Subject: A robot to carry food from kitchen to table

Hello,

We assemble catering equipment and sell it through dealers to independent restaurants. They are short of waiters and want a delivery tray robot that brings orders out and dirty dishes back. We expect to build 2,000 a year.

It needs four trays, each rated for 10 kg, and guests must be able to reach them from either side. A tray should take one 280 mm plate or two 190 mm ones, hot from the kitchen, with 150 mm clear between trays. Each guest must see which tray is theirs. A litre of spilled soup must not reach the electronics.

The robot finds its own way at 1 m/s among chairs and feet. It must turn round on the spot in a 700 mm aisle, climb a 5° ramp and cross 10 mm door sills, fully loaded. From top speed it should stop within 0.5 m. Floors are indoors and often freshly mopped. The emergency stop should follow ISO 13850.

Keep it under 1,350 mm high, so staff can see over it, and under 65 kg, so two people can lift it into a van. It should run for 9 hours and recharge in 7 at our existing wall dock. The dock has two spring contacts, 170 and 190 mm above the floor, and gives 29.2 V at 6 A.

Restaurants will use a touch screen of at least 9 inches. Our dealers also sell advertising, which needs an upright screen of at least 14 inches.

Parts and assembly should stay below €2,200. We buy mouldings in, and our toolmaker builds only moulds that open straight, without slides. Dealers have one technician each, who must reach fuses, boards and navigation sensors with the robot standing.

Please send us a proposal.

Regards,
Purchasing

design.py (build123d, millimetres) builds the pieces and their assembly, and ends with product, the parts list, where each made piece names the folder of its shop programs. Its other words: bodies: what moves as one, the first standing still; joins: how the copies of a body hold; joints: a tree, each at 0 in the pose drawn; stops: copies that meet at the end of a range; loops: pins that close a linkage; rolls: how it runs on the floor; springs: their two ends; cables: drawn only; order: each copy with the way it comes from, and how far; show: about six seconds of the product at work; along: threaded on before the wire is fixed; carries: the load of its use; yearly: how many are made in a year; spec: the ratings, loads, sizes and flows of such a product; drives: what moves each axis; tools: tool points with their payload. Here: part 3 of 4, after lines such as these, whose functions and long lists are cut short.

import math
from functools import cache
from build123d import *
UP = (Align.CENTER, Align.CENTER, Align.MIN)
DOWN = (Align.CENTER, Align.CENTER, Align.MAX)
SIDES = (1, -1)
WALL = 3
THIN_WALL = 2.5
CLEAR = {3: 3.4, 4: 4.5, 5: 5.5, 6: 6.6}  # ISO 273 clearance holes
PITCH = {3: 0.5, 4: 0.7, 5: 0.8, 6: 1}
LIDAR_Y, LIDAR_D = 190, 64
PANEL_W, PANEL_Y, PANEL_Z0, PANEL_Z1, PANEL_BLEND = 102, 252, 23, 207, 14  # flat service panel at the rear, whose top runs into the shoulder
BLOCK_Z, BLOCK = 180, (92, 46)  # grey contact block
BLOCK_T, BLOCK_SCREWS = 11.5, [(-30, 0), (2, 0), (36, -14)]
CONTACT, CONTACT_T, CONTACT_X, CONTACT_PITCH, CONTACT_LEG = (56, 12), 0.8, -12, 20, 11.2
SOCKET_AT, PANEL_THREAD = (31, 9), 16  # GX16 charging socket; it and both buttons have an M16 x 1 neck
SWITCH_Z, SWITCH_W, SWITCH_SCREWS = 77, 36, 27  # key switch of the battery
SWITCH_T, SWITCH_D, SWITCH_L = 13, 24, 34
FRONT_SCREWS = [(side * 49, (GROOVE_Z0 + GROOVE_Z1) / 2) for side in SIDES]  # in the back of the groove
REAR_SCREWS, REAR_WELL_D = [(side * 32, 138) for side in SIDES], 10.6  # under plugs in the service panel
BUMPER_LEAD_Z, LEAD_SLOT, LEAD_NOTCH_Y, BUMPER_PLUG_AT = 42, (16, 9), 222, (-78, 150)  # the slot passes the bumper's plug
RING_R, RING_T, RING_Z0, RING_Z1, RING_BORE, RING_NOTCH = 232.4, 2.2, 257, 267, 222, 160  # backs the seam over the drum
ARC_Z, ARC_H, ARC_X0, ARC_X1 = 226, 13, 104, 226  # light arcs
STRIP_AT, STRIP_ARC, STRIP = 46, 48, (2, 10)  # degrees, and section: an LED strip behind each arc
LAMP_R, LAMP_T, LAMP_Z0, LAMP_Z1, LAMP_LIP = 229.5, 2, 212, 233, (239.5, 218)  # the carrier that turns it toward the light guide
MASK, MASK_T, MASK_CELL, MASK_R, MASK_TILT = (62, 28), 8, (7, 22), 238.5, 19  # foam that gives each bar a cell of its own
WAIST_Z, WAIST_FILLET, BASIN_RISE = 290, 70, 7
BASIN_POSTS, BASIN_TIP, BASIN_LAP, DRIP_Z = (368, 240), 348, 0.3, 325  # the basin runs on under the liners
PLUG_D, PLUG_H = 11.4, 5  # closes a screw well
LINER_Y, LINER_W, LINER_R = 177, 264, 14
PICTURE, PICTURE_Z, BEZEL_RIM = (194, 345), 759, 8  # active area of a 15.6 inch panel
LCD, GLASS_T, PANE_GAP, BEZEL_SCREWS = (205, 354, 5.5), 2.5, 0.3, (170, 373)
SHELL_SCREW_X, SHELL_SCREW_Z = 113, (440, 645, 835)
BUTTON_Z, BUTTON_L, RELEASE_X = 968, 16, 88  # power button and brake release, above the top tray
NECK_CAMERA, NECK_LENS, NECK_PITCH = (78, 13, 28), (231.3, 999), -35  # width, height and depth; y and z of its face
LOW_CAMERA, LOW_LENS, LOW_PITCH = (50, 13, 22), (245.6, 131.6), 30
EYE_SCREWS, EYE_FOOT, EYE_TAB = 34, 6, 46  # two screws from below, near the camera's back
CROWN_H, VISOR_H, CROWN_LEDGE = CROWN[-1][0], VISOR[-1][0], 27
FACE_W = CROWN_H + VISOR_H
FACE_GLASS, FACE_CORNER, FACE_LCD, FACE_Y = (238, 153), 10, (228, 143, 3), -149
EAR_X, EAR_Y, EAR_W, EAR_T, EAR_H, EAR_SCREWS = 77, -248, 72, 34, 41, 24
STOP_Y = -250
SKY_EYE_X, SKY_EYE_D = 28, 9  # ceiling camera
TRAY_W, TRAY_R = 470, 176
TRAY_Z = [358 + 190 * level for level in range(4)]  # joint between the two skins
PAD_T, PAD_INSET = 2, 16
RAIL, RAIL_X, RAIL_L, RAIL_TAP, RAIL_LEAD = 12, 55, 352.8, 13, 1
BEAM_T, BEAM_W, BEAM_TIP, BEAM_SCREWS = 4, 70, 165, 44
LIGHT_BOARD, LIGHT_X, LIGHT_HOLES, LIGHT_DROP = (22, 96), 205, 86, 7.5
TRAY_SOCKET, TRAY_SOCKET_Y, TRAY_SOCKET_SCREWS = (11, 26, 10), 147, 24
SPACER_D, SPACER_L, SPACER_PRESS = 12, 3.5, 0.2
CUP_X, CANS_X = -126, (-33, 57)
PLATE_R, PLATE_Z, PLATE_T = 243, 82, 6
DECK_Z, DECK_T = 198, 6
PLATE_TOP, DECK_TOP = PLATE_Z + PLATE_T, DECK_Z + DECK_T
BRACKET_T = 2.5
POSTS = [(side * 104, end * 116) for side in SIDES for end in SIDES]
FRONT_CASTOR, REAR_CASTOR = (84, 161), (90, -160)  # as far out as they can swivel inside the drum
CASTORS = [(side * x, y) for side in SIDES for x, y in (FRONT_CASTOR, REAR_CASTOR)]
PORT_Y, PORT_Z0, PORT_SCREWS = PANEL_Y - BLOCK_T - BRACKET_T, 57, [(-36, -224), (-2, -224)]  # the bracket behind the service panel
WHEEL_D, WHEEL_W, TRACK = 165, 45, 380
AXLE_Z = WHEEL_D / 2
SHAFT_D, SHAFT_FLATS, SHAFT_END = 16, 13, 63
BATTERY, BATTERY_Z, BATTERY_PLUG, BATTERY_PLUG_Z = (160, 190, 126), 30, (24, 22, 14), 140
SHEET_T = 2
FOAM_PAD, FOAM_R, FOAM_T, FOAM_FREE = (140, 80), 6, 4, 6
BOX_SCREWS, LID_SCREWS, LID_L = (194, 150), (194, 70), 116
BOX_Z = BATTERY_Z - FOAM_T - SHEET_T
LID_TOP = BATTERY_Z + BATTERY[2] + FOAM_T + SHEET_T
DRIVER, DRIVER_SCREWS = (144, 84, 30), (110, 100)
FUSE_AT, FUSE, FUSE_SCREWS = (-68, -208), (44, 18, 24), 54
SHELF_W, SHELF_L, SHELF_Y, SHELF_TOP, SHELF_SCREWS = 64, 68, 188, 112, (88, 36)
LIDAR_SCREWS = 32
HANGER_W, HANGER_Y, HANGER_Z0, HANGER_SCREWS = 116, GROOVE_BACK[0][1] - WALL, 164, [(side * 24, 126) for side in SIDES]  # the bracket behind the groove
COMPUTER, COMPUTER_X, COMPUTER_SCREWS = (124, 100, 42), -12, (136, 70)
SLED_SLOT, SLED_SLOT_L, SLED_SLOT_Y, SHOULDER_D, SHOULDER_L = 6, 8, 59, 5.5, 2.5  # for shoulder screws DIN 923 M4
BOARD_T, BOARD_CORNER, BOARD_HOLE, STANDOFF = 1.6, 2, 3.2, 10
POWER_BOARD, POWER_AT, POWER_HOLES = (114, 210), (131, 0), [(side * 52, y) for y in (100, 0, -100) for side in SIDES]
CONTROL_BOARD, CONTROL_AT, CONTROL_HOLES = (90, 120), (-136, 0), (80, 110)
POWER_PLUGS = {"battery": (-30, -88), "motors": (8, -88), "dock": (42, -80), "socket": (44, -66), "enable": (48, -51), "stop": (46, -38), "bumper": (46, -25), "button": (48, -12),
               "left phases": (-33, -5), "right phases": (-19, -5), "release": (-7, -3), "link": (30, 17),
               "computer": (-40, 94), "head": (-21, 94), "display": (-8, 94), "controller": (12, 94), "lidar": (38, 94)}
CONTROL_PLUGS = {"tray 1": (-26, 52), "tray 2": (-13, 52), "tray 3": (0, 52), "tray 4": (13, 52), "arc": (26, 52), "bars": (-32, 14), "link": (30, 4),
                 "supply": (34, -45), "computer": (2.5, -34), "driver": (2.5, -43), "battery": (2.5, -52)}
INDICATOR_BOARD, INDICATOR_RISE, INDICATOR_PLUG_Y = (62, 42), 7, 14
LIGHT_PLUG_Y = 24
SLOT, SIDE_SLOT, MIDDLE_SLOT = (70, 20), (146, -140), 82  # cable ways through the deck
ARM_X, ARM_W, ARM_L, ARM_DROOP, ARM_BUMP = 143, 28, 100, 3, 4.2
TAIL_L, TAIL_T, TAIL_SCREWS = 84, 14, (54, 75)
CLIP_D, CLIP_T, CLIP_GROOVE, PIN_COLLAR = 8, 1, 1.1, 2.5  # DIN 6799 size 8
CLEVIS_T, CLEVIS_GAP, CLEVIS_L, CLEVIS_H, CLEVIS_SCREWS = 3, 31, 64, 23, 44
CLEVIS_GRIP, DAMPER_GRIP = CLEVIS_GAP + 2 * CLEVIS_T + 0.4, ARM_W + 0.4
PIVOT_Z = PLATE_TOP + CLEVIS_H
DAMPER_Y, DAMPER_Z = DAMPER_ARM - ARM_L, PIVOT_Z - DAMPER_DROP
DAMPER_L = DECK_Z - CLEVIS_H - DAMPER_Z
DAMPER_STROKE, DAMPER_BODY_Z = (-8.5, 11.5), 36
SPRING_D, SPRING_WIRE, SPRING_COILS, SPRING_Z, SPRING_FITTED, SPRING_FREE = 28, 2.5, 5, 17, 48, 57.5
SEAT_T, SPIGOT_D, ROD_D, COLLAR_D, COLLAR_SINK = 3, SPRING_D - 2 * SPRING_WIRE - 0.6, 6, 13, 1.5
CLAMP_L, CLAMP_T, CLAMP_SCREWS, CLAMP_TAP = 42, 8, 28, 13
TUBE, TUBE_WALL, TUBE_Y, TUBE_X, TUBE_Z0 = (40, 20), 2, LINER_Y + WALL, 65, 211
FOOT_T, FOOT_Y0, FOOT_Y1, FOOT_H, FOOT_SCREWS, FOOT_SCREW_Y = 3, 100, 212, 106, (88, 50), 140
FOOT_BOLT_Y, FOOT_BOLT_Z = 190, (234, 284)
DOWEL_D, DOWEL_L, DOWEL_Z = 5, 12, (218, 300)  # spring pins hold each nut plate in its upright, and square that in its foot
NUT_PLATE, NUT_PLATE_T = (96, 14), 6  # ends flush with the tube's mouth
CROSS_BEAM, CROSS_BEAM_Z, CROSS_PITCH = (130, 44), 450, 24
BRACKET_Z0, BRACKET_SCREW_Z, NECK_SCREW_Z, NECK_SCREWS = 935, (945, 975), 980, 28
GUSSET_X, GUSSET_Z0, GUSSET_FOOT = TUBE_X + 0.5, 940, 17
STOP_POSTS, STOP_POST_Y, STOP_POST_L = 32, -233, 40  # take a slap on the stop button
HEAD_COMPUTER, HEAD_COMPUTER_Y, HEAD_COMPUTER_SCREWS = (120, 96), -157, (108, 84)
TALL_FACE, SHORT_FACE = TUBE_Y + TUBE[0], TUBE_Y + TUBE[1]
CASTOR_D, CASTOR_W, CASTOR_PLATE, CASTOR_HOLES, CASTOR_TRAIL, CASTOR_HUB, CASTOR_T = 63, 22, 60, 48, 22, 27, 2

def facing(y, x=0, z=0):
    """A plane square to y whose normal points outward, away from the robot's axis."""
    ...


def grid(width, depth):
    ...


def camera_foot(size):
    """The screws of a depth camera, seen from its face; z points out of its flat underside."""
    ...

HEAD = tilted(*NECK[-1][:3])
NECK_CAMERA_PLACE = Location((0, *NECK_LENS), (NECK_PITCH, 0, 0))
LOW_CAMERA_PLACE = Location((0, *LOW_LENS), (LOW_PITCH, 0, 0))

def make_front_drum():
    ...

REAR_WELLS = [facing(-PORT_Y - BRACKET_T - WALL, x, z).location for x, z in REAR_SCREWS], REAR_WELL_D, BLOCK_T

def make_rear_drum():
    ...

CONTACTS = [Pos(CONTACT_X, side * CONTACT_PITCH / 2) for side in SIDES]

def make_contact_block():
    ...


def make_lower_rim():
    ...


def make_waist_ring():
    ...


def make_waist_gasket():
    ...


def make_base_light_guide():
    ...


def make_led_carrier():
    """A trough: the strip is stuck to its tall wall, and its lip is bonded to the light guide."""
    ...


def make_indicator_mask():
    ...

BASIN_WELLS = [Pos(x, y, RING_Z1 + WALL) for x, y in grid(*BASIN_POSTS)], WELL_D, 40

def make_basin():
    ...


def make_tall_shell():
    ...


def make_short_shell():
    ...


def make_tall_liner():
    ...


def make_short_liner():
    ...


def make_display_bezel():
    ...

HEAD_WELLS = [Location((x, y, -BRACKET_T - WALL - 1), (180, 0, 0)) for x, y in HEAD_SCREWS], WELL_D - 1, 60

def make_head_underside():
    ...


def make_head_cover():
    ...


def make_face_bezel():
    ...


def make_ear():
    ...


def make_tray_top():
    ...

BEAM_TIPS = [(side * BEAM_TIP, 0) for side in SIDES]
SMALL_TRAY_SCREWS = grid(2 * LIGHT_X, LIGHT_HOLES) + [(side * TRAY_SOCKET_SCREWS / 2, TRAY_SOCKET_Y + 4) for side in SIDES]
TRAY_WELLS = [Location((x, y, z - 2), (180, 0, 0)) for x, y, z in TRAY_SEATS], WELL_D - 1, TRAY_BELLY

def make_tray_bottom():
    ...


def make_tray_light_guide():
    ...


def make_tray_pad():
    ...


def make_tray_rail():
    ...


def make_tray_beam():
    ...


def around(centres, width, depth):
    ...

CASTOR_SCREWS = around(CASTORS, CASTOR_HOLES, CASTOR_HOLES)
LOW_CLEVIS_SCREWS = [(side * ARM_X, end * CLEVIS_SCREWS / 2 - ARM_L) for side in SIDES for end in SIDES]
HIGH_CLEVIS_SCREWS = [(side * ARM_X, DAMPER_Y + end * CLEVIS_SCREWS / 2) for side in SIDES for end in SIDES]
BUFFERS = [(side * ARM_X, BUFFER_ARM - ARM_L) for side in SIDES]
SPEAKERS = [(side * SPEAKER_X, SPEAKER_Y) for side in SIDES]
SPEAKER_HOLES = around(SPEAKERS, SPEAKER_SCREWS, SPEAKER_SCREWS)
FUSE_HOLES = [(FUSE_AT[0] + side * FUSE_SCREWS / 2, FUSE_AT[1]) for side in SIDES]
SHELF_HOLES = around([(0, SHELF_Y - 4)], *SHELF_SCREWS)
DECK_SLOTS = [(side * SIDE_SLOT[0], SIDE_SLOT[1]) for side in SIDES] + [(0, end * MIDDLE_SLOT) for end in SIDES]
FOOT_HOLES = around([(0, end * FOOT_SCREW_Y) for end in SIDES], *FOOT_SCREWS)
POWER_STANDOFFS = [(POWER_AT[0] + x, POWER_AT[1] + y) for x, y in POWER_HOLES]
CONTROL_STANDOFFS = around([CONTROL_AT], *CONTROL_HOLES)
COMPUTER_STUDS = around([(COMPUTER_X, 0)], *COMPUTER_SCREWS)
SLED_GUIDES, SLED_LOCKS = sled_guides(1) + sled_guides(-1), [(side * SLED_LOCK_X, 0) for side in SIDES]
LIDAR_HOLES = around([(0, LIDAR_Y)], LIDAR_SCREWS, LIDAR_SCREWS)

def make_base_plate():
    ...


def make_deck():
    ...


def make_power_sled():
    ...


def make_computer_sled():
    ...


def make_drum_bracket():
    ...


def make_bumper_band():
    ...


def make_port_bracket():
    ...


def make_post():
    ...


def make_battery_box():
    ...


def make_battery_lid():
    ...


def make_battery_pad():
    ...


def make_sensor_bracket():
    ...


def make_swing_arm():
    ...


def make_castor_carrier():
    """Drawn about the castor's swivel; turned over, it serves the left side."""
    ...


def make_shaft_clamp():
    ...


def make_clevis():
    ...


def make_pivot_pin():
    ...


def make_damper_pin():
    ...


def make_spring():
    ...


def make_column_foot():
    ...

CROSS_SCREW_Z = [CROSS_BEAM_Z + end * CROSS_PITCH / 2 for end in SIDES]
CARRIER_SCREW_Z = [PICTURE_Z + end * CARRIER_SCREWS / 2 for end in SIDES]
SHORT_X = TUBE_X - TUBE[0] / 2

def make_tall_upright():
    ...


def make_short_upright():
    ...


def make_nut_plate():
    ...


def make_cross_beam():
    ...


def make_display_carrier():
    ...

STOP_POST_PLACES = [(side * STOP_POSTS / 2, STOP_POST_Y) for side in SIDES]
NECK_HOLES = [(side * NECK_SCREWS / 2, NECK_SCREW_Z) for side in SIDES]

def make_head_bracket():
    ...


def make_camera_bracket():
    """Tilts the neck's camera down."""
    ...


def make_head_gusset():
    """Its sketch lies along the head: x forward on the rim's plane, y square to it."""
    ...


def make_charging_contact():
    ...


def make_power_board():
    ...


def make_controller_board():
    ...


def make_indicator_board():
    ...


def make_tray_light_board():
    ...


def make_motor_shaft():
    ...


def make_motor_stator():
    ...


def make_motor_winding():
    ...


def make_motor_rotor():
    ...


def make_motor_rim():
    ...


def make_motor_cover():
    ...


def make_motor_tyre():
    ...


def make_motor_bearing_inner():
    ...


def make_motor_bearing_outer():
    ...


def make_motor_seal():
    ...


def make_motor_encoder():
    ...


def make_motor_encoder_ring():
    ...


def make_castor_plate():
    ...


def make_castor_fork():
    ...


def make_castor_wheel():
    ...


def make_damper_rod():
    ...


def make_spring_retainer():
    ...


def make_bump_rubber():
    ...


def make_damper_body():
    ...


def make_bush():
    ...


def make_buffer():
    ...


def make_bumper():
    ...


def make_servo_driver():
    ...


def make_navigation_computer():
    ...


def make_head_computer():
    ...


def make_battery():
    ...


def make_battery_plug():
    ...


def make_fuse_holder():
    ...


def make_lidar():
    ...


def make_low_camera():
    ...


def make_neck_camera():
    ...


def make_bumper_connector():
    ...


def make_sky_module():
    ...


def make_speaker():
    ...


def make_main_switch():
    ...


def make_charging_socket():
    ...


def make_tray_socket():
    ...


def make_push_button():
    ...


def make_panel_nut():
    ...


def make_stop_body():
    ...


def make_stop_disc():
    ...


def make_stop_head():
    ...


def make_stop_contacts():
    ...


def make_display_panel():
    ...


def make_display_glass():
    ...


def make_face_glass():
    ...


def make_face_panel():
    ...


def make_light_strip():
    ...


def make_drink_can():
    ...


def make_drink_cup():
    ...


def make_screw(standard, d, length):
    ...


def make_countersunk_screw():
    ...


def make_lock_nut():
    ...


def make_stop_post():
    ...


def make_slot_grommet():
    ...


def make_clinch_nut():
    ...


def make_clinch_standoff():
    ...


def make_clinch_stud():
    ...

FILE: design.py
def make_shoulder_screw():
    with BuildPart() as screw:  # DIN 923 M4
        Cylinder(4 / 2, 6, align=DOWN)
        Cylinder(SHOULDER_D / 2, SHOULDER_L, align=UP)
        with Locations((0, 0, SHOULDER_L)):
            Cylinder(8.5 / 2, 2.4, align=UP)
        with Locations((0, 0, SHOULDER_L + 2.4)):
            Box(8.5, 1, 1.2, align=DOWN, mode=Mode.SUBTRACT)
    return screw.part


def make_thumb_screw():
    with BuildPart() as screw:  # DIN 464 M4 x 8; its knurl is left plain
        with Locations((0, 0, 9.5)):
            Cylinder(16 / 2, 3.5, align=DOWN)
        chamfer(screw.edges().filter_by(GeomType.CIRCLE), 0.4)
        Cylinder(8 / 2, 6, align=UP)
        Cylinder(4 / 2, 8, align=DOWN)
    return screw.part


def make_spring_pin():
    with BuildPart() as dowel:  # ISO 8752
        Cylinder(DOWEL_D / 2, DOWEL_L, align=DOWN)
        chamfer(dowel.edges().filter_by(GeomType.CIRCLE), 0.5)
        Hole(DOWEL_D / 2 - 1)
        Box(0.6, DOWEL_D, DOWEL_L, align=(Align.CENTER, Align.MAX, Align.MAX), mode=Mode.SUBTRACT)
    return dowel.part

def make_standoff(size, flats, length):
    with BuildPart() as standoff:
        with BuildSketch():
            RegularPolygon(flats / 2, 6, major_radius=False)
        extrude(amount=length)
        Cylinder(size / 2, 6, align=DOWN)
        with Locations((0, 0, length)):
            Cylinder(size / 2, 2 * size, align=DOWN, mode=Mode.SUBTRACT)
    return standoff.part


def make_e_clip():
    with BuildPart() as clip:
        with BuildSketch():
            Circle(8)
            Circle(CLIP_D / 2, mode=Mode.SUBTRACT)
            Rectangle(10, CLIP_D - 1, align=(Align.MIN, Align.CENTER), mode=Mode.SUBTRACT)
        extrude(amount=CLIP_T)
    return clip.part


def make_spacer():
    with BuildPart() as spacer:
        Cylinder((SPACER_D + SPACER_PRESS) / 2, SPACER_L, align=UP)
        chamfer(spacer.edges().group_by(Axis.Z)[-1], 0.5)  # leads the rail in
        Hole(CLEAR[6] / 2)
    return spacer.part


def make_large_washer():
    with BuildPart() as washer:  # ISO 7093 M4
        Cylinder(12 / 2, 1, align=UP)
        Hole(4.3 / 2)
    return washer.part


def make_well_plug():
    with BuildPart() as stopper:
        Cone(PLUG_D / 2 - 0.3, PLUG_D / 2, PLUG_H, align=DOWN)
    return stopper.part


# ---------------------------------------------------------------- places

def on(z, places):
    return [Pos(x, y, z) for x, y in places]


def under(z, places):
    return [Location((x, y, z), (180, 0, 0)) for x, y in places]


def outward(y, places):
    return [facing(y, x, z).location for x, z in places]


def inward(y, places):
    return [place * Rot(180, 0, 0) for place in outward(y, places)]


def within(frames, places):
    return [frame * place for frame in frames for place in places]


HALF_TURNS = [Rot(0, 0, 0), Rot(0, 0, 180)]
ALONG_X = Rot(0, 90, 0)
WHEELS = within(HALF_TURNS, [Pos(TRACK / 2, 0, AXLE_Z)])
PIVOTS = [Pos(side * ARM_X, -ARM_L, PIVOT_Z) for side in SIDES]
DAMPERS = [Pos(side * ARM_X, DAMPER_Y, DAMPER_Z) for side in SIDES]
DAMPER_TOPS = within(DAMPERS, [Pos(0, 0, DAMPER_L)])
CASTOR_PLACES = on(PLATE_Z, CASTORS)
CARRIERS = [Pos(*REAR_CASTOR, PLATE_Z), Location((-REAR_CASTOR[0], REAR_CASTOR[1], PLATE_TOP), (0, 180, 0))]
TRAYS = [Pos(0, 0, z) for z in TRAY_Z]
TRAY_ENDS = within(TRAYS, HALF_TURNS)
RAIL_ENDS = [(side * RAIL_X, z - RAIL / 2) for z in TRAY_Z for side in SIDES]
SHELL_SCREWS = [(side * SHELL_SCREW_X, z) for side in SIDES for z in SHELL_SCREW_Z]
BLOCK_PLACE = facing(-PANEL_Y, z=BLOCK_Z).location
SWITCH_PLACE = facing(-PORT_Y - BRACKET_T, z=SWITCH_Z).location
BUTTON_PLACE, RELEASE_PLACE = inward(-LINER_Y, [(0, BUTTON_Z), (RELEASE_X, BUTTON_Z)])
LAMPS = [Rot(0, 0, side * STRIP_AT) for side in SIDES]
INDICATOR = facing(MASK_R, z=ARC_Z).location * Rot(-MASK_TILT, 0, 0) * Pos(0, 0, -MASK_T)
INDICATOR_PLACE = INDICATOR * Pos(0, INDICATOR_RISE, -BOARD_T)
DISPLAY = facing(-SHORT_FACE - SHEET_T, z=PICTURE_Z).location
FACE = HEAD.location * Pos(0, 0, FACE_W)
STOP = FACE * Pos(0, STOP_Y)
BEHIND_FACE = FACE * Pos(0, 0, -THIN_WALL)
BOARD_Z = DECK_TOP + STANDOFF
ORDER_Z = TRAY_Z[-1] + THIN_WALL + PAD_T
FOOT_BOLTS = [Location((0, FOOT_BOLT_Y, z), (0, side * 90, 0)) for side in SIDES for z in FOOT_BOLT_Z]
FOOT_DOWELS = [Location((0, FOOT_BOLT_Y, z), (0, side * 90, 0)) for side in SIDES for z in DOWEL_Z]
NUT_PLATES = [Location((side * (TUBE_X - TUBE_WALL), FOOT_BOLT_Y, sum(FOOT_BOLT_Z) / 2), (0, -side * 90, 0)) for side in SIDES]
CAMERA_SCREWS = within(within([LOW_CAMERA_PLACE], camera_foot(LOW_CAMERA)) + within([NECK_CAMERA_PLACE], camera_foot(NECK_CAMERA)), [Pos(0, 0, SHEET_T)])


def clips(pins, grip):
    return within(pins, [Pos((end * (grip + CLIP_GROOVE) - CLIP_T) / 2, 0) * ALONG_X for end in SIDES])


def rail_screws(heights):
    return [(side * RAIL_X, z) for side in SIDES for z in heights]


def fit(part, places):
    return [place * part for place in places]


if __name__ == "__main__":
    m6x8, m6x10, m6x16, m6x20 = (make_screw("ISO4762", 6, length) for length in (8, 10, 16, 20))
    m5x8 = make_screw("ISO4762", 5, 8)
    m4x8, m4x12, m3x6 = make_screw("ISO7380", 4, 8), make_screw("ISO7380", 4, 12), make_screw("ISO7045", 3, 6)
    st4x13, st3x9 = make_screw("TAPPING", 4.2, 13), make_screw("TAPPING", 2.9, 9.5)
    assembly = Compound(children=[
        Pos(0, 0, PLATE_Z) * make_base_plate(),  # Base plate-1
        Location() * make_bumper_band(),  # Bumper band-1
        *fit(make_castor_plate(), CASTOR_PLACES),  # Castor plate
        *fit(make_castor_fork(), CASTOR_PLACES),  # Castor fork
        *fit(make_castor_wheel(), CASTOR_PLACES),  # Castor wheel
        *fit(m6x8, under(PLATE_Z - CASTOR_T, CASTOR_SCREWS)),  # Castor screw
        *fit(make_post(), on(PLATE_TOP, POSTS)),  # Post
        *fit(m6x16, under(PLATE_Z, POSTS) + on(DECK_TOP, POSTS)),  # Post screw
        *fit(make_buffer(), on(PLATE_TOP, BUFFERS)),  # Rubber buffer
        *fit(make_clevis(), within(PIVOTS, [Pos(0, 0, -CLEVIS_H)]) + within(DAMPER_TOPS, under(CLEVIS_H, [(0, 0)]))),  # Clevis
        *fit(m6x10, on(PLATE_TOP + CLEVIS_T, LOW_CLEVIS_SCREWS)),  # Clevis screw
        *fit(m6x8, under(DECK_Z - CLEVIS_T, HIGH_CLEVIS_SCREWS)),  # Upper clevis screw
        *fit(make_swing_arm(), PIVOTS),  # Swing arm
        *fit(make_castor_carrier(), CARRIERS),  # Castor carrier
        *fit(m6x20, within(PIVOTS, [Pos(0, -y, TAIL_T - CLEVIS_H) for y in TAIL_SCREWS])),  # Carrier screw
        *fit(make_bush(), within(within(PIVOTS, HALF_TURNS), [Pos(ARM_W / 2, 0)])),  # Flanged bush
        *fit(make_pivot_pin(), within(PIVOTS + DAMPER_TOPS, [ALONG_X])),  # Pivot pin
        *fit(make_damper_pin(), within(DAMPERS, [ALONG_X])),  # Damper pin
        *fit(make_e_clip(), clips(PIVOTS + DAMPER_TOPS, CLEVIS_GRIP) + clips(DAMPERS, DAMPER_GRIP)),  # E-clip
        *fit(make_damper_rod(), DAMPERS),  # Damper rod
        *fit(make_damper_body(), DAMPERS),  # Damper body
        *fit(make_bump_rubber(), within(DAMPERS, [Pos(0, 0, DAMPER_BODY_Z)])),  # Damper bump stop
        *fit(make_spring_retainer(), within(DAMPERS, [Pos(0, 0, SPRING_Z)])),  # Spring retainer
        *fit(make_spring(), within(DAMPERS, [Pos(0, 0, SPRING_Z)])),  # Suspension spring
        *fit(make_shaft_clamp(), on(AXLE_Z + SHAFT_FLATS / 2, [(side * ARM_X, 0) for side in SIDES])),  # Shaft clamp
        *fit(m6x20, on(AXLE_Z + SHAFT_FLATS / 2 + CLAMP_T, grid(2 * ARM_X, CLAMP_SCREWS))),  # Clamp screw
        *fit(make_motor_shaft(), WHEELS),  # Hub motor shaft
        *fit(make_motor_stator(), WHEELS),  # Hub motor stator
        *fit(make_motor_winding(), WHEELS),  # Hub motor winding
        *fit(make_motor_encoder(), WHEELS),  # Hub motor encoder
        *fit(make_motor_bearing_inner(), within(WHEELS, [Pos(end * 14, 0) for end in SIDES])),  # Hub bearing inner ring
        *fit(make_motor_bearing_outer(), within(WHEELS, [Pos(end * 14, 0) for end in SIDES])),  # Hub bearing outer ring
        *fit(make_motor_rotor(), WHEELS),  # Hub motor rotor
        *fit(make_motor_encoder_ring(), WHEELS),  # Hub encoder magnet
        *fit(make_motor_rim(), WHEELS),  # Hub motor rim
        *fit(make_motor_cover(), WHEELS),  # Hub motor cover
        *fit(make_motor_seal(), WHEELS),  # Hub motor seal
        *fit(make_motor_tyre(), WHEELS),  # Tyre
        Pos(0, 0, BOX_Z) * make_battery_box(),  # Battery box-1
        Pos(0, 0, PLATE_TOP) * make_battery_lid(),  # Battery lid-1
        *fit(make_battery_pad(), [Pos(0, 0, BOX_Z + SHEET_T), Pos(0, 0, LID_TOP - SHEET_T - FOAM_FREE)]),  # Battery pad
        Pos(0, 0, BATTERY_Z) * make_battery(),  # Battery-1
        Pos(0, -BATTERY[1] / 2, BATTERY_PLUG_Z) * make_battery_plug(),  # Battery plug-1
        *fit(m5x8, on(PLATE_TOP + SHEET_T, grid(*LID_SCREWS)) + under(PLATE_Z - SHEET_T, grid(*BOX_SCREWS))),  # Battery screw
        Pos(0, 0, LID_TOP) * make_servo_driver(),  # Servo driver-1
        *fit(m4x12, under(LID_TOP - SHEET_T, grid(*DRIVER_SCREWS))),  # Driver screw
        *fit(make_lock_nut(), on(LID_TOP + 3, grid(*DRIVER_SCREWS)) + on(DECK_TOP + SHEET_T + 3, COMPUTER_STUDS) + inward(TALL_FACE - SHEET_T, NECK_HOLES)),  # Lock nut
        *fit(make_speaker(), on(PLATE_TOP, SPEAKERS)),  # Loudspeaker
        Pos(*FUSE_AT, PLATE_TOP) * make_fuse_holder(),  # Main fuse-1
        Pos(*BUMPER_PLUG_AT, PLATE_TOP) * make_bumper_connector(),  # Bumper connector-1
        Location() * make_sensor_bracket(),  # Sensor bracket-1
        *fit(m4x8, on(PLATE_TOP + SHEET_T, SPEAKER_HOLES + SHELF_HOLES) + on(PLATE_TOP + 3, FUSE_HOLES) + under(DECK_Z - BRACKET_T, HANGER_SCREWS) + within([HEAD.location], under(-BRACKET_T, STOP_POST_PLACES)) + on(DECK_TOP + BRACKET_T, PORT_SCREWS)),  # Unit screw
        Pos(0, LIDAR_Y, SHELF_TOP) * make_lidar(),  # Lidar-1
        LOW_CAMERA_PLACE * make_low_camera(),  # Low depth camera-1
        *fit(m3x6, under(SHELF_TOP - SHEET_T, LIDAR_HOLES) + CAMERA_SCREWS),  # Sensor screw
        Pos(0, 0, DECK_Z) * make_deck(),  # Deck-1
        *fit(make_slot_grommet(), on(DECK_Z, DECK_SLOTS)),  # Slot grommet
        Location() * make_drum_bracket(),  # Drum bracket-1
        *fit(make_clinch_nut(), inward(HANGER_Y - BRACKET_T, FRONT_SCREWS) + inward(-PORT_Y, REAR_SCREWS)),  # Clinch nut
        Pos(0, 0, DECK_TOP) * make_power_sled(),  # Power sled-1
        Pos(0, 0, DECK_TOP) * make_computer_sled(),  # Computer sled-1
        *fit(make_shoulder_screw(), on(DECK_TOP, SLED_GUIDES)),  # Shoulder screw
        *fit(make_thumb_screw(), on(DECK_TOP + SHEET_T, SLED_LOCKS)),  # Thumb screw
        *fit(make_clinch_stud(), on(DECK_TOP, COMPUTER_STUDS)),  # Clinch stud
        Pos(COMPUTER_X, 0, DECK_TOP + SHEET_T) * make_navigation_computer(),  # Navigation computer-1
        *fit(make_clinch_standoff(), on(DECK_TOP, POWER_STANDOFFS + CONTROL_STANDOFFS)),  # Board standoff
        Pos(*POWER_AT, BOARD_Z) * make_power_board(),  # Power board-1
        Pos(*CONTROL_AT, BOARD_Z) * make_controller_board(),  # Controller board-1
        *fit(m3x6, on(BOARD_Z + BOARD_T, POWER_STANDOFFS + CONTROL_STANDOFFS) + within([HEAD.location], under(-BRACKET_T, around([(0, HEAD_COMPUTER_Y)], *HEAD_COMPUTER_SCREWS)))),  # Board screw
        *fit(make_standoff(4, 8, RING_Z1 - WALL - DECK_TOP), on(DECK_TOP, grid(*BASIN_POSTS))),  # Basin standoff
        *fit(make_column_foot(), within(HALF_TURNS, [Pos(0, 0, DECK_TOP)])),  # Column foot
        *fit(m6x10, on(DECK_TOP + FOOT_T, FOOT_HOLES)),  # Foot screw
        *fit(make_tall_upright(), [Pos(side * RAIL_X, TUBE_Y) for side in SIDES]),  # Tall upright
        *fit(make_short_upright(), within(HALF_TURNS[1:], [Pos(side * SHORT_X, TUBE_Y) for side in SIDES])),  # Short upright
        *fit(make_nut_plate(), within(HALF_TURNS, NUT_PLATES)),  # Nut plate
        *fit(make_spring_pin(), within(within(HALF_TURNS, FOOT_DOWELS), [Pos(0, 0, TUBE_X - TUBE_WALL - NUT_PLATE_T + DOWEL_L)])),  # Spring pin
        *fit(make_screw("ISO4762", 6, 12), within(within(HALF_TURNS, FOOT_BOLTS), [Pos(0, 0, TUBE_X + FOOT_T)])),  # Upright screw
        *fit(make_cross_beam(), [facing(y, z=CROSS_BEAM_Z).location for y in (TALL_FACE, -SHORT_FACE)]),  # Cross beam
        facing(-SHORT_FACE, z=PICTURE_Z).location * make_display_carrier(),  # Display carrier-1
        HEAD.location * make_head_bracket(),  # Head bracket-1
        *fit(make_head_gusset(), within([HEAD.location], [Plane.YZ.offset(x).location for x in (GUSSET_X, -GUSSET_X - BRACKET_T)])),  # Head gusset
        *fit(make_stop_post(), within([HEAD.location], on(0, STOP_POST_PLACES))),  # Stop post
        *fit(st4x13, outward(TALL_FACE + SHEET_T, rail_screws(CROSS_SCREW_Z)) + outward(-SHORT_FACE - SHEET_T, rail_screws(CROSS_SCREW_Z)) + outward(-SHORT_FACE - SHEET_T, rail_screws(CARRIER_SCREW_Z)) + outward(TALL_FACE + BRACKET_T, rail_screws(BRACKET_SCREW_Z))),  # Frame screw
        Location() * make_front_drum(),  # Front drum-1
        Location() * make_rear_drum(),  # Rear drum-1
        *fit(make_large_washer(), outward(HANGER_Y + WALL, FRONT_SCREWS)),  # Drum washer
        *fit(make_screw("ISO7380", 4, 10), outward(HANGER_Y + WALL + 1, FRONT_SCREWS) + REAR_WELLS[0]),  # Drum screw
        *fit(make_well_plug(), outward(-PANEL_Y, REAR_SCREWS)),  # Panel plug
        Location() * make_port_bracket(),  # Port bracket-1
        BLOCK_PLACE * make_contact_block(),  # Contact block-1
        *fit(make_charging_contact(), within([BLOCK_PLACE], CONTACTS)),  # Charging contact
        BLOCK_PLACE * Pos(*SOCKET_AT) * make_charging_socket(),  # Charging socket-1
        BUTTON_PLACE * make_push_button(),  # Power button-1
        RELEASE_PLACE * make_push_button(),  # Brake release button-1
        *fit(make_panel_nut(), [BLOCK_PLACE * Pos(*SOCKET_AT, -THIN_WALL), STOP * Pos(0, 0, -THIN_WALL), *within([BUTTON_PLACE, RELEASE_PLACE], [Pos(0, 0, -WALL)])]),  # Panel nut
        *fit(st3x9, within([BLOCK_PLACE], under(-BLOCK_T - BRACKET_T, BLOCK_SCREWS))),  # Block screw
        SWITCH_PLACE * make_main_switch(),  # Main switch-1
        *fit(make_screw("ISO7045", 3, 16), within([SWITCH_PLACE], on(SWITCH_T, grid(SWITCH_SCREWS, SWITCH_SCREWS)))),  # Switch screw
        *fit(make_lower_rim(), HALF_TURNS),  # Lower rim
        Location() * make_bumper(),  # Bumper strip-1
        Location() * make_waist_ring(),  # Waist ring-1
        Location() * make_waist_gasket(),  # Waist gasket-1
        Location() * make_base_light_guide(),  # Base light guide-1
        *fit(make_led_carrier(), LAMPS),  # LED carrier
        *fit(make_light_strip(), LAMPS),  # Base LED strip
        INDICATOR * make_indicator_mask(),  # Indicator mask-1
        INDICATOR_PLACE * make_indicator_board(),  # Indicator board-1
        Location() * make_basin(),  # Basin-1
        *fit(m4x12, BASIN_WELLS[0]),  # Basin screw
        *fit(make_well_plug(), on(WAIST_Z + BASIN_RISE, grid(*BASIN_POSTS))),  # Well plug
        Location() * make_tall_liner(),  # Tall liner-1
        Location() * make_short_liner(),  # Short liner-1
        *fit(make_spacer(), inward(TUBE_Y, RAIL_ENDS) + inward(-TUBE_Y, RAIL_ENDS)),  # Liner spacer
        *fit(make_tray_top(), TRAYS),  # Tray top
        *fit(make_tray_bottom(), TRAYS),  # Tray bottom
        *fit(make_tray_pad(), within(TRAYS, [Pos(0, 0, THIN_WALL)])),  # Tray pad
        *fit(make_tray_rail(), within(TRAY_ENDS, [Pos(RAIL_X, 0, -RAIL / 2)])),  # Tray rail
        *fit(make_tray_beam(), within(TRAYS, [Pos(0, 0, -RAIL - BEAM_T)])),  # Tray beam
        *fit(make_countersunk_screw(), within(TRAYS, under(-RAIL - BEAM_T, grid(2 * RAIL_X, BEAM_SCREWS)))),  # Beam screw
        *fit(make_tray_light_guide(), TRAY_ENDS),  # Tray light guide
        *fit(make_tray_light_board(), within(TRAY_ENDS, [Pos(LIGHT_X, 0, -LIGHT_DROP - BOARD_T)])),  # Tray light board
        *fit(make_tray_socket(), within(TRAYS, [Pos(0, TRAY_SOCKET_Y, -RAIL / 2)])),  # Tray socket
        *fit(st3x9, within(TRAYS, under(-LIGHT_DROP - BOARD_T, SMALL_TRAY_SCREWS))),  # Light screw
        *fit(st4x13, within(TRAYS, TRAY_WELLS[0] + under(-RAIL - BEAM_T, BEAM_TIPS))),  # Tray screw
        *fit(m6x16, outward(TUBE_Y + TUBE_WALL, RAIL_ENDS) + outward(-TUBE_Y - TUBE_WALL, RAIL_ENDS)),  # Tray bolt
        DISPLAY * make_display_panel(),  # Display panel-1
        DISPLAY * make_display_bezel(),  # Display bezel-1
        *fit(st3x9, within([DISPLAY], on(THIN_WALL, grid(*BEZEL_SCREWS)))),  # Bezel screw
        DISPLAY * Pos(0, 0, LCD[2]) * make_display_glass(),  # Display glass-1
        Location() * make_tall_shell(),  # Tall shell-1
        Location() * make_short_shell(),  # Short shell-1
        *fit(st4x13, inward(LINER_Y, SHELL_SCREWS) + inward(-LINER_Y, SHELL_SCREWS)),  # Shell screw
        Location() * make_camera_bracket(),  # Camera bracket-1
        *fit(m4x12, outward(TALL_FACE + BRACKET_T, NECK_HOLES)),  # Camera bracket screw
        NECK_CAMERA_PLACE * make_neck_camera(),  # Neck depth camera-1
        HEAD.location * Pos(0, HEAD_COMPUTER_Y) * make_head_computer(),  # Head computer-1
        HEAD.location * make_head_underside(),  # Head underside-1
        HEAD.location * make_head_cover(),  # Head cover-1
        *fit(make_screw("TAPPING", 4.2, 16), within([HEAD.location], HEAD_WELLS[0])),  # Head screw
        HEAD.location * Pos(0, 0, CROWN_H) * make_face_bezel(),  # Face bezel-1
        BEHIND_FACE * Pos(0, FACE_Y) * make_face_glass(),  # Face glass-1
        BEHIND_FACE * Pos(0, FACE_Y, -FACE_LCD[2]) * make_face_panel(),  # Face screen-1
        *fit(make_ear(), [FACE * Pos(side * EAR_X, EAR_Y) for side in SIDES]),  # Ear
        *fit(st4x13, within([BEHIND_FACE], under(0, [(side * EAR_X + end * EAR_SCREWS / 2, EAR_Y) for side in SIDES for end in SIDES]))),  # Ear screw
        BEHIND_FACE * Pos(SKY_EYE_X, STOP_Y) * make_sky_module(),  # Ceiling camera-1
        BEHIND_FACE * Pos(-SKY_EYE_X, STOP_Y) * make_sky_module(),  # Infrared lamp-1
        STOP * make_stop_disc(),  # Stop disc-1
        STOP * make_stop_body(),  # Emergency stop body-1
        STOP * make_stop_head(),  # Emergency stop button-1
        STOP * make_stop_contacts(),  # Emergency stop contacts-1
        Pos(CUP_X, 0, ORDER_Z) * make_drink_cup(),  # Drink cup-1
        Pos(CANS_X[0], 0, ORDER_Z) * make_drink_can(),  # Cola can-1
        Pos(CANS_X[1], 0, ORDER_Z) * make_drink_can(),  # Lemonade can-1
    ])


# ---------------------------------------------------------------- product

WHITE, BLACK, GLOW = "white plastic", "black plastic", "#2a50ff plastic"
HUB_MOTOR = "hub servo motor 6.5 inch, 24 V 150 W, 5 N m rated, 15 N m peak, Hall sensors and 4096-count magnetic encoder"
CASTOR = "ball-race plate castor with 63 mm polyurethane wheel, 82 mm high, 60 kg"
DAMPER = "oil damper with bump stop and slotted spring retainer, 83 mm between 10 mm eyes, 20 mm stroke"
TOUCH_SCREEN = "10.1 inch touch screen 12 V 3 W, its LCD optically bonded to a tinted cover glass 238 x 153 x 2.5"
WELL_PLUG = "tapered silicone plug 11.4 x 5"
STOP_BUTTON = "emergency stop button 16 mm, 30 mm head, twist release, 2 NC"
X, Y, Z, BACK, BELOW, LEFT = [1, 0, 0], [0, 1, 0], [0, 0, 1], [0, -1, 0], [0, 0, -1], [-1, 0, 0]
FACE_UP, FACE_DOWN = list(HEAD.z_dir), list(-HEAD.z_dir)
HANDS = ("right", "left")
DRINKS = ["Drink cup-1", "Cola can-1", "Lemonade can-1"]
CASTOR_NAMES = ("front right", "rear right", "front left", "rear left")


def made(name, material, finish, **more):
    return {name: {"folder": name.lower().replace(" ", "_"), "material": material, "finish": finish, **more}}


def unit(name, bought, material, finish, grams, **more):
    return {name: {"bought": bought, "material": material, "finish": finish, "grams": grams, **more}}


def stock(bought, *names):
    return {name: {"bought": bought} for name in names}


def thread(d, start, end, male=False, pitch=None):
    return {"male": male, "d": d, "pitch": pitch or PITCH[d], "from": list(start), "to": list(end)}


def tapped(places, depth):
    return [thread(3, (x, y, 0), (x, y, depth)) for x, y in places]


def camera_threads(size):
    return [thread(3, foot.position, foot.position + (0, 0, 5)) for foot in camera_foot(size)]


def standoff_threads(d, length):
    return [thread(d, (0, 0, 0), (0, 0, -6), True), thread(d, (0, 0, length), (0, 0, length - 2 * d))]


def copies(name, count, first=1):
    return [f"{name}-{first + k}" for k in range(count)]


def share(name, each, index):
    """The copies that belong to one of several like assemblies."""
    return copies(name, each, each * index + 1)


def put(names, way=None, travel=30):
    return {"put": [names] if isinstance(names, str) else names, **({"from": way, "travel": travel} if way else {})}


def group(name, steps, way, travel):
    return [{"group": name, "steps": steps}, put("@" + name, way, travel)]


def away(camera):
    """The way out of a depth camera's screws."""
    return list(-Plane(camera).z_dir)


def motor_fixed(k):
    return [f"Hub motor {part}-{k + 1}" for part in ("shaft", "stator", "winding", "encoder")] + share("Hub bearing inner ring", 2, k)


def motor_turning(k):
    return [f"{part}-{k + 1}" for part in ("Hub motor rotor", "Hub motor rim", "Hub motor cover", "Hub motor seal", "Hub encoder magnet", "Tyre")] + share("Hub bearing outer ring", 2, k)


def castor(k):
    return [f"Castor {part}-{k + 1}" for part in ("plate", "fork", "wheel")]


def pinned(name, pin_number, clip_pair, way):
    return [put(f"{name}-{pin_number}", way, 50), put(share("E-clip", 2, clip_pair), Z, 15)]


def drive_unit(k):
    """The damper stays closed: with its rod drawn out and the spring squeezed by hand, the retainer slips in from the side."""
    out, bushes = (X, LEFT)[k], share("Flanged bush", 2, k)
    damper = [put([f"Damper {part}-{k + 1}" for part in ("rod", "body", "bump stop")]), put(f"Suspension spring-{k + 1}", BELOW, 80),
              {"put": [f"Spring retainer-{k + 1}"], "path": [[0, 0, -SEAT_T - 0.5], [0, -SPRING_D, 0]], "aside": {f"Damper rod-{k + 1}": [0, 0, DAMPER_STROKE[0]]}}]
    arm = [put(f"Swing arm-{k + 1}"), put(bushes[0], X, 15), put(bushes[1], LEFT, 15), put(motor_fixed(k) + motor_turning(k), Z, 40),
           put(f"Shaft clamp-{k + 1}", Z), put(share("Clamp screw", 2, k), Z), put(f"Castor carrier-{k + 1}", BELOW), put(share("Carrier screw", 2, k), Z),
           *group(f"{HANDS[k]} damper", damper, Z, 40), put(f"Damper pin-{k + 1}", (LEFT, X)[k], 40), put(share("E-clip", 2, 4 + k), Z, 12)]
    return [*group(f"{HANDS[k]} drive unit", arm, Z, 130), *pinned("Pivot pin", k + 1, k, out)]

def column_frame(k, name):
    """Each upright is lowered a little inboard; its screws then draw its pins into the foot's cheek."""
    steps = [put(f"Column foot-{k + 1}")]
    for n, out in enumerate(((X, LEFT), (LEFT, X))[k]):
        label = f"{name.lower()} upright {n + 1}"
        tube = [put(f"{name} upright-{n + 1}"), put(f"Nut plate-{2 * k + n + 1}", BELOW, 110), put(share("Spring pin", 2, 2 * k + n), out, 15)]
        steps += [{"group": label, "steps": tube}, {"put": ["@" + label], "path": [[-6 * out[0], 0, 0], [0, 0, 120]]}, put(share("Upright screw", 2, 2 * k + n), out)]
    return [*group(f"{name.lower()} frame", steps, Z, 130), put(share("Foot screw", 4, k), Z)]


def tray(k):
    frame = [put(f"Tray beam-{k + 1}"), put(share("Tray rail", 2, k), Z), put(share("Beam screw", 4, k), BELOW)]
    steps = [put(f"Tray top-{k + 1}"), *group(f"tray frame {k + 1}", frame, BELOW, 30), put([*share("Tray light board", 2, k), f"Tray socket-{k + 1}"], BELOW),
             put(share("Light screw", 6, k), BELOW), put(share("Tray light guide", 2, k), BELOW), put(f"Tray bottom-{k + 1}", BELOW),
             put(share("Tray screw", 6, k), BELOW), put(f"Tray pad-{k + 1}", Z)]
    return [*group(f"tray {k + 1}", steps, X, TRAY_W), put(share("Tray bolt", 2, k), Y, 60), put(share("Tray bolt", 2, k + 4), BACK, 40)]


def cable(d, *corners, finish="black rubber", first="frame"):
    """Straight runs between corners, with bends of 3.3 diameters' radius."""
    corners = [Vector(corner) for corner in corners]
    ways = [(b - a).normalized() for a, b in zip(corners, corners[1:])]
    points = [(corners[0], ways[0])]
    for corner, before, after in zip(corners[1:], ways, ways[1:]):
        lead = 3.3 * d * math.tan(math.radians(before.get_angle(after)) / 2)
        points += [(corner - before * lead, before), (corner + after * lead, after)]
    points.append((corners[-1], ways[-1]))
    return {"d": d, "finish": finish, "through": [[first if k == 0 else "frame", [round(v, 1) for v in at], [round(v, 3) for v in way]] for k, (at, way) in enumerate(points)]}


def plug(name, rise, shift=0):
    """Corners that come down on a plug of the power board or the controller, from `rise` above the floor."""
    board_name, key = name.split(" ", 1)
    (x0, y0), (x, y) = (POWER_AT, POWER_PLUGS[key]) if board_name == "power" else (CONTROL_AT, CONTROL_PLUGS[key])
    return (x0 + x + shift, y0 + y, rise), (x0 + x + shift, y0 + y, BOARD_Z + BOARD_T + (11 if board_name == "power" else 7))


def in_head(x, y, w):
    return HEAD.from_local_coords((x, y, w))


def up_the_neck(x, rise, w):
    """Corners of a cable that runs from the deck up the tall column, to `w` above the head bracket."""
    lane = TUBE_Y + 9
    return (x, 135, rise), (x, lane, rise), (x, lane, HEAD.origin.Z + (w - (lane - HEAD.origin.Y) * HEAD.z_dir.Y) / HEAD.z_dir.Z)


def tray_cables(k):
    """The column's lead, plugged in through the liner once the tray is bolted, and the two leads inside the tray."""
    z, lane, end, high, low = TRAY_Z[k], 4 * k - 6, LIGHT_X - 9, 2 - LIGHT_DROP, -RAIL - 2.5
    middle, rise = z - RAIL / 2, 246 + 4 * k
    feed = cable(3, (0, TRAY_SOCKET_Y + TRAY_SOCKET[1] - 10, middle), (0, TUBE_Y + 22, middle), (lane, TUBE_Y + 22, z - 60), (lane, TUBE_Y + 22, rise), (lane, 110, rise), *plug(f"control tray {k + 1}", rise))
    return [feed, *[cable(3, (side * 2, TRAY_SOCKET_Y, middle), (side * 2, 132, middle), (side * 25, 110, z + low), (side * 85, 85, z + low), (side * 130, 60, z - 9),
                          (side * 145, side * LIGHT_PLUG_Y, z + high), (side * end, side * LIGHT_PLUG_Y, z + high)) for side in SIDES]]


DRIVER_Z, DRIVER_BACK, SOCKETS_Z = LID_TOP + 14, -DRIVER[1] / 2, DECK_TOP + 24
COMPUTER_FRONT, HEAD_FRONT, HEAD_BACK = COMPUTER[1] / 2, HEAD_COMPUTER_Y + HEAD_COMPUTER[1] / 2, HEAD_COMPUTER_Y - HEAD_COMPUTER[1] / 2
SLOT_Y, CONTACT_TAB = SIDE_SLOT[1], CONTACT_LEG - CONTACT_T - PANEL_Y
PACK_Y, FUSE_TOP = -BATTERY[1] / 2 - BATTERY_PLUG[1], PLATE_TOP + FUSE[2]
STUD_Y, STUD_Z = SWITCH_L - 8 - PORT_Y - BRACKET_T, SWITCH_Z + 10
BARS_PLUG = (INDICATOR * Pos(15, INDICATOR_RISE + INDICATOR_PLUG_Y, 2)).position
LOW_PLUG = (LOW_CAMERA_PLACE * Pos(LOW_CAMERA[0] / 2, EYE_FOOT - LOW_CAMERA[2])).position
STRIP_END, LOOP_Z = Vector(0, LAMP_R + 1.5, ARC_Z).rotate(Axis.Z, STRIP_AT - STRIP_ARC / 2), PLATE_TOP + 5.5
RED, BLUE, YELLOW = "red rubber", "blue rubber", "yellow rubber"

product = {
    "name": "Restaurant delivery tray robot",
    "yearly": 2000,
    "pieces": {
        **made("Front drum", "ABS", WHITE), **made("Rear drum", "ABS", WHITE), **made("Waist ring", "ABS", BLACK), **made("LED carrier", "ABS", WHITE),
        **made("Tall shell", "ABS", "white paint"), **made("Short shell", "ABS", "white paint"), **made("Head cover", "ABS", WHITE), **made("Display bezel", "ABS", WHITE),
        **made("Basin", "ABS", BLACK), **made("Tall liner", "ABS", BLACK), **made("Short liner", "ABS", BLACK),
        **made("Head underside", "ABS", BLACK), **made("Face bezel", "ABS", BLACK), **made("Ear", "ABS", BLACK),
        **made("Contact block", "ABS", "#9a9aa0 plastic"), **made("Charging contact", "brass C260", "nickel"),
        **made("Lower rim", "rubber EPDM", "black rubber"), **made("Base light guide", "PC", GLOW),
        **made("Tray top", "PC-ABS", BLACK), **made("Tray bottom", "PC-ABS", BLACK), **made("Tray light guide", "PC", GLOW),
        **made("Tray pad", "silicone", "black rubber"), **made("Tray rail", "aluminium 6061-T6", "aluminium"), **made("Tray beam", "mild steel S235", "zinc steel"),
        **made("Base plate", "mild steel S235", "dark grey paint"), **made("Deck", "mild steel S235", "dark grey paint"), **made("Post", "aluminium 6061-T6", "aluminium"),
        **made("Battery box", "steel DC01", "zinc steel"), **made("Battery lid", "steel DC01", "zinc steel"), **made("Battery pad", "foam", "dark grey foam"),
        **made("Sensor bracket", "steel DC01", "zinc steel"), **made("Swing arm", "aluminium 6061-T6", "aluminium"), **made("Shaft clamp", "structural steel S355", "zinc steel"),
        **made("Clevis", "structural steel S355", "zinc steel"), **made("Pivot pin", "steel C45", "steel"), **made("Damper pin", "steel C45", "steel"),
        **made("Suspension spring", "spring steel", "red paint"), **made("Column foot", "mild steel S235", "zinc steel"),
        **made("Tall upright", "aluminium 6063-T6", "aluminium"), **made("Short upright", "aluminium 6063-T6", "aluminium"), **made("Nut plate", "mild steel S235", "zinc steel"),
        **made("Cross beam", "steel DC01", "zinc steel"), **made("Display carrier", "steel DC01", "zinc steel"),
        **made("Head bracket", "mild steel S235", "zinc steel"), **made("Head gusset", "mild steel S235", "zinc steel"),
        **made("Castor carrier", "structural steel S355", "zinc steel"), **made("Drum bracket", "mild steel S235", "zinc steel"), **made("Camera bracket", "steel DC01", "zinc steel"),
        **made("Power sled", "galvanised steel DX51D", "zinc steel"), **made("Computer sled", "galvanised steel DX51D", "zinc steel"),
        **made("Port bracket", "mild steel S235", "zinc steel"), **made("Bumper band", "mild steel S235", "dark grey paint"), **made("Indicator mask", "foam", "black foam"),
        **made("Indicator board", "FR4", "green"), **made("Power board", "FR4", "green"), **made("Controller board", "FR4", "green"), **made("Tray light board", "FR4", "green"),
        **unit("Hub motor shaft", HUB_MOTOR, "steel", "steel", 130), **unit("Hub motor stator", HUB_MOTOR, "steel", "dark grey steel", 880),
        **unit("Hub motor winding", HUB_MOTOR, "copper", "copper", 520), **unit("Hub motor encoder", HUB_MOTOR, "FR4", "green", 15),
        **unit("Hub bearing inner ring", HUB_MOTOR, "steel", "steel", 14), **unit("Hub bearing outer ring", HUB_MOTOR, "steel", "steel", 25),
        **unit("Hub motor rotor", HUB_MOTOR, "steel", "steel", 430), **unit("Hub encoder magnet", HUB_MOTOR, "ferrite", "dark grey plastic", 15),
        **unit("Hub motor rim", HUB_MOTOR, "aluminium", "dark grey paint", 340), **unit("Hub motor cover", HUB_MOTOR, "aluminium", "dark grey paint", 130),
        **unit("Hub motor seal", HUB_MOTOR, "rubber NBR", "black rubber", 5), **unit("Tyre", HUB_MOTOR, "rubber", "black rubber", 320),
        **unit("Castor plate", CASTOR, "zinc steel", "zinc steel", 86), **unit("Castor fork", CASTOR, "zinc steel", "zinc steel", 103), **unit("Castor wheel", CASTOR, "TPU", "grey plastic", 56),
        **unit("Damper rod", DAMPER, "steel", "steel", 45), **unit("Damper body", DAMPER, "aluminium", "black paint", 60),
        **unit("Damper bump stop", DAMPER, "rubber NR", "black rubber", 1.5), **unit("Spring retainer", DAMPER, "aluminium", "black paint", 7),
        **unit("Flanged bush", "flanged PTFE-lined composite bush 10 x 12 x 12", "bronze", "bronze", 4),
        **unit("Rubber buffer", "rubber buffer 20 x 10, 70 Shore A, with M6 x 10 stud", "rubber NR", "black rubber", 10, threads=[thread(6, (0, 0, 0), (0, 0, -10), True)]),
        **unit("Waist gasket", "self-adhesive closed-cell EPDM foam tape 4.5 x 3, 1470 long", "foam", "black foam", 3),
        **unit("Bumper connector", "latching in-line plug and socket, 4 poles, 3 mm pitch, on a self-adhesive clip", "PA6", BLACK, 4),
        **unit("Slot grommet", "oval cable grommet for a 70 x 20 slot in 6 mm plate", "rubber EPDM", "black rubber", 4),
        **unit("Stop post", "hexagon spacer M4 x 40, female at both ends", "steel", "zinc steel", 12, threads=[thread(4, (0, 0, 0), (0, 0, 8)), thread(4, (0, 0, STOP_POST_L), (0, 0, STOP_POST_L - 8))]),
        **unit("Bumper strip", "rubber safety edge 27 x 10, 690 long, with four-wire contact strip", "rubber EPDM", "black rubber", 190),
        **unit("Battery", "LiFePO4 battery 25.6 V 30 Ah, 30 A continuous and 60 A peak, with protection board, thermistor and CAN charge gauge", "ABS", "#2456a8 plastic", 5200),
        **unit("Battery plug", "battery plug XT90 with two data pins, 45 A", "PA6", "yellow plastic", 15),
        **unit("Main fuse", "blade fuse 32 V 40 A in a covered screw-down holder", "PA6", BLACK, 35),
        **unit("Servo driver", "two-channel hub servo driver 24 to 48 V, 30 A peak, CAN, stop and forward-limit inputs", "aluminium", "black paint", 430),
        **unit("Navigation computer", "fanless navigation computer 12 V 15 W with inertial unit, CAN and audio amplifier", "aluminium", "dark grey paint", 650),
        **unit("Head computer", "Android computer board 12 V 6 W with Wi-Fi and heat sink", "FR4", "green", 160, threads=tapped(grid(*HEAD_COMPUTER_SCREWS), 5)),
        **unit("Lidar", "2D lidar scanner 5 V 2 W, 25 m", "PC", BLACK, 190, threads=tapped(grid(LIDAR_SCREWS, LIDAR_SCREWS), 6)),
        **unit("Low depth camera", "stereo depth camera module 50 mm, 87 x 58 degrees, USB 5 V 1.5 W", "PC", BLACK, 30, threads=camera_threads(LOW_CAMERA)),
        **unit("Neck depth camera", "stereo depth camera module 78 mm, 87 x 58 degrees, USB 5 V 2 W", "PC", BLACK, 55, threads=camera_threads(NECK_CAMERA)),
        **unit("Ceiling camera", "infrared camera module, USB 5 V 0.5 W", "PC", BLACK, 8), **unit("Infrared lamp", "infrared LED module 850 nm, 5 V 0.5 W", "PC", BLACK, 6),
        **unit("Loudspeaker", "shielded 2 inch loudspeaker, 8 ohm 5 W", "steel", "black paint", 120),
        **unit("Main switch", "key-operated battery switch 32 V 50 A, 36 mm square", "PA6", "#d8d8dc plastic", 55),
        **unit("Charging socket", "circular charging socket GX16, 3 poles, 7 A", "zinc", "dark grey paint", 12, threads=[thread(PANEL_THREAD, (0, 0, 0), (0, 0, -10), True, 1)]),
        **unit("Tray socket", "flanged DC socket 5.5 x 2.1, 12 V 2 A", "PA6", BLACK, 4),
        **unit("Power button", "panel push button 16 mm, momentary, 36 V 2 A", "stainless steel", "dark grey paint", 14, threads=[thread(PANEL_THREAD, (0, 0, 0), (0, 0, -BUTTON_L), True, 1)]),
        **unit("Brake release button", "panel push button 16 mm, momentary, 1 NC, 36 V 10 A", "stainless steel", "dark grey paint", 14, threads=[thread(PANEL_THREAD, (0, 0, 0), (0, 0, -BUTTON_L), True, 1)]),
        **unit("Panel nut", "panel ring nut M16 x 1", "PA6", "grey plastic", 1.5, threads=[thread(PANEL_THREAD, (0, 0, 0), (0, 0, -4), pitch=1)]),
        **unit("Emergency stop body", STOP_BUTTON, "PA6", BLACK, 5, threads=[thread(PANEL_THREAD, (0, 0, -0.5), (0, 0, -9.5), True, 1)]),
        **unit("Stop disc", "self-adhesive yellow disc 42 x 0.5 with 20.4 mm hole", "PC", "yellow plastic", 0.6),
        **unit("Emergency stop button", STOP_BUTTON, "PA6", "red plastic", 6), **unit("Emergency stop contacts", STOP_BUTTON, "PA6", "grey plastic", 5),
        **unit("Display panel", "15.6 inch LCD panel 12 V 8 W", "glass", BLACK, 800), **unit("Display glass", "toughened cover glass 205 x 354 x 2.5", "glass", "#2f9fff plastic", 455),
        **unit("Face screen", TOUCH_SCREEN, "glass", BLACK, 170), **unit("Face glass", TOUCH_SCREEN, "glass", "#10101c plastic", 225),
        **unit("Base LED strip", "flexible LED strip 10 mm, blue, 12 V 1 W, self-adhesive", "PET", WHITE, 6),
        **unit("Well plug", WELL_PLUG, "silicone", "black rubber", 0.6), **unit("Panel plug", WELL_PLUG, "silicone", WHITE, 0.6),
        **unit("Drum washer", "large washer ISO 7093 M4, 12 x 1", "steel", "zinc steel", 0.8),
        **unit("Shoulder screw", "slotted shoulder screw DIN 923 M4 x 2.5 x 6", "steel", "zinc steel", 2, threads=[thread(4, (0, 0, 0), (0, 0, -6), True)]),
        **unit("Thumb screw", "knurled thumb screw DIN 464 M4 x 8", "stainless steel 303", "stainless steel", 8.4, threads=[thread(4, (0, 0, 0), (0, 0, -8), True)]),
        **unit("Spring pin", "slotted spring pin ISO 8752 5 x 12, heavy duty", "spring steel", "blackened steel", 1.1),
        **unit("Basin standoff", "hexagon standoff M4 x 60, male and female", "steel", "zinc steel", 26, threads=standoff_threads(4, RING_Z1 - WALL - DECK_TOP)),
        **unit("Liner spacer", "knurled steel compression limiter 12 x 6.6 x 3.5", "steel", "zinc steel", 2),
        **unit("Drink cup", "paper cup with lid, 650 ml, filled", "card", "#e0203c paint", 620, prop=True),
        **unit("Cola can", "drink can 330 ml", "aluminium", "#e0203c paint", 355, prop=True), **unit("Lemonade can", "drink can 330 ml", "aluminium", "#18a860 paint", 355, prop=True),
        # Machine screws without a lock nut carry a dry nylon patch; liquid thread lock would crack the ABS.
        **stock("ISO4762 M6x8", "Castor screw", "Upper clevis screw"), **stock("ISO4762 M6x10", "Clevis screw", "Foot screw"), **stock("ISO4762 M6x12", "Upright screw"),
        **stock("ISO4762 M6x16", "Post screw", "Tray bolt"), **stock("ISO4762 M6x20", "Clamp screw", "Carrier screw"), **stock("ISO4762 M5x8", "Battery screw"),
        **stock("ISO7380 M4x8", "Unit screw"), **stock("ISO7380 M4x10", "Drum screw"), **stock("ISO7380 M4x12", "Basin screw", "Driver screw", "Camera bracket screw"), **stock("ISO10642 M4x12", "Beam screw"),
        **stock("ISO7045 M3x6", "Sensor screw", "Board screw"), **stock("ISO7045 M3x16", "Switch screw"), **stock("ISO10511 M4", "Lock nut"), **stock("DIN6799 8", "E-clip"),
        **stock("TAPPING 4.2x13", "Frame screw", "Tray screw", "Shell screw", "Ear screw"), **stock("TAPPING 4.2x16", "Head screw"),
        **stock("TAPPING 2.9x9.5", "Block screw", "Bezel screw", "Light screw"),
        **stock("CLINCH M4", "Clinch nut"), **stock("STANDOFF M3x10", "Board standoff"), **stock("STUD M4x12", "Clinch stud"),
    },
    "bodies": {
        "frame": ["Base plate-1"],
        **{f"{hand} arm": [f"Swing arm-{k + 1}", f"Shaft clamp-{k + 1}", f"Damper pin-{k + 1}", *share("Flanged bush", 2, k), *share("Clamp screw", 2, k), *share("E-clip", 2, 4 + k), *motor_fixed(k),
                           f"Castor carrier-{k + 1}", *share("Carrier screw", 2, k), f"Castor plate-{2 * k + 2}", *share("Castor screw", 4, 2 * k + 1)] for k, hand in enumerate(HANDS)},
        **{f"{hand} wheel": motor_turning(k) for k, hand in enumerate(HANDS)},
        **{f"{hand} damper": [f"Damper body-{k + 1}", f"Damper bump stop-{k + 1}"] for k, hand in enumerate(HANDS)},
        **{f"{hand} damper rod": [f"Damper rod-{k + 1}", f"Spring retainer-{k + 1}"] for k, hand in enumerate(HANDS)},
        **{f"{name} castor {part}": [f"Castor {part}-{k + 1}"] for k, name in enumerate(CASTOR_NAMES) for part in ("fork", "wheel")},
        "stop button": ["Emergency stop button-1"],
    },
    "joins": [
        *[[bush, f"Swing arm-{k + 1}", "press"] for k in range(2) for bush in share("Flanged bush", 2, k)],
        *[[spacer, f"{name} liner-1", "press"] for k, name in enumerate(("Tall", "Short")) for spacer in share("Liner spacer", 8, k)],
        *[["Contact block-1", contact, "overmould"] for contact in copies("Charging contact", 2)],
        *[[f"Tray pad-{k}", f"Tray top-{k}", "rests"] for k in range(1, 5)],
        *[[drink, "Tray pad-4", "rests"] for drink in DRINKS],
        *[["Head bracket-1", gusset, "weld"] for gusset in copies("Head gusset", 2)], ["Base plate-1", "Bumper band-1", "weld"],  # MIG stitches in a jig
        *[[stopper, "Basin-1", "press"] for stopper in copies("Well plug", 4)], ["Battery plug-1", "Battery-1", "press"],
        *[[stopper, "Rear drum-1", "press"] for stopper in copies("Panel plug", 2)],
        *[[nut, f"{name} bracket-1", "press"] for k, name in enumerate(("Drum", "Port")) for nut in share("Clinch nut", 2, k)],
        *[[standoff, "Power sled-1", "press"] for standoff in copies("Board standoff", 6)],
        *[[fixing, "Computer sled-1", "press"] for fixing in copies("Board standoff", 4, 7) + copies("Clinch stud", 4)],
        *[[dowel, held, "press"] for k, tube in enumerate(copies("Tall upright", 2) + copies("Short upright", 2))
          for dowel in share("Spring pin", 2, k) for held in (f"Nut plate-{k + 1}", tube, f"Column foot-{k // 2 + 1}")],
        # The glued joints are adhesive tape, 0.1 mm on the borders of the screens; its thickness is not drawn
        *[[f"{a}-1", f"{b}-1", "glue"] for a, b in (
            ("Lower rim", "Front drum"), ("Bumper strip", "Front drum"), ("Base light guide", "Front drum"), ("Indicator mask", "Base light guide"), ("Indicator board", "Indicator mask"),
            ("Display panel", "Display carrier"), ("Display glass", "Display panel"), ("Face bezel", "Head cover"), ("Face glass", "Face bezel"),
            ("Ceiling camera", "Face bezel"), ("Infrared lamp", "Face bezel"), ("Stop disc", "Face bezel"), ("Battery pad", "Battery box"), ("Waist gasket", "Waist ring"), ("Bumper connector", "Base plate"))],
        ["Lower rim-2", "Rear drum-1", "glue"], ["Battery pad-2", "Battery lid-1", "glue"],
        *[[f"LED carrier-{k}", other, "glue"] for k in (1, 2) for other in (f"Base LED strip-{k}", "Base light guide-1")],
    ],
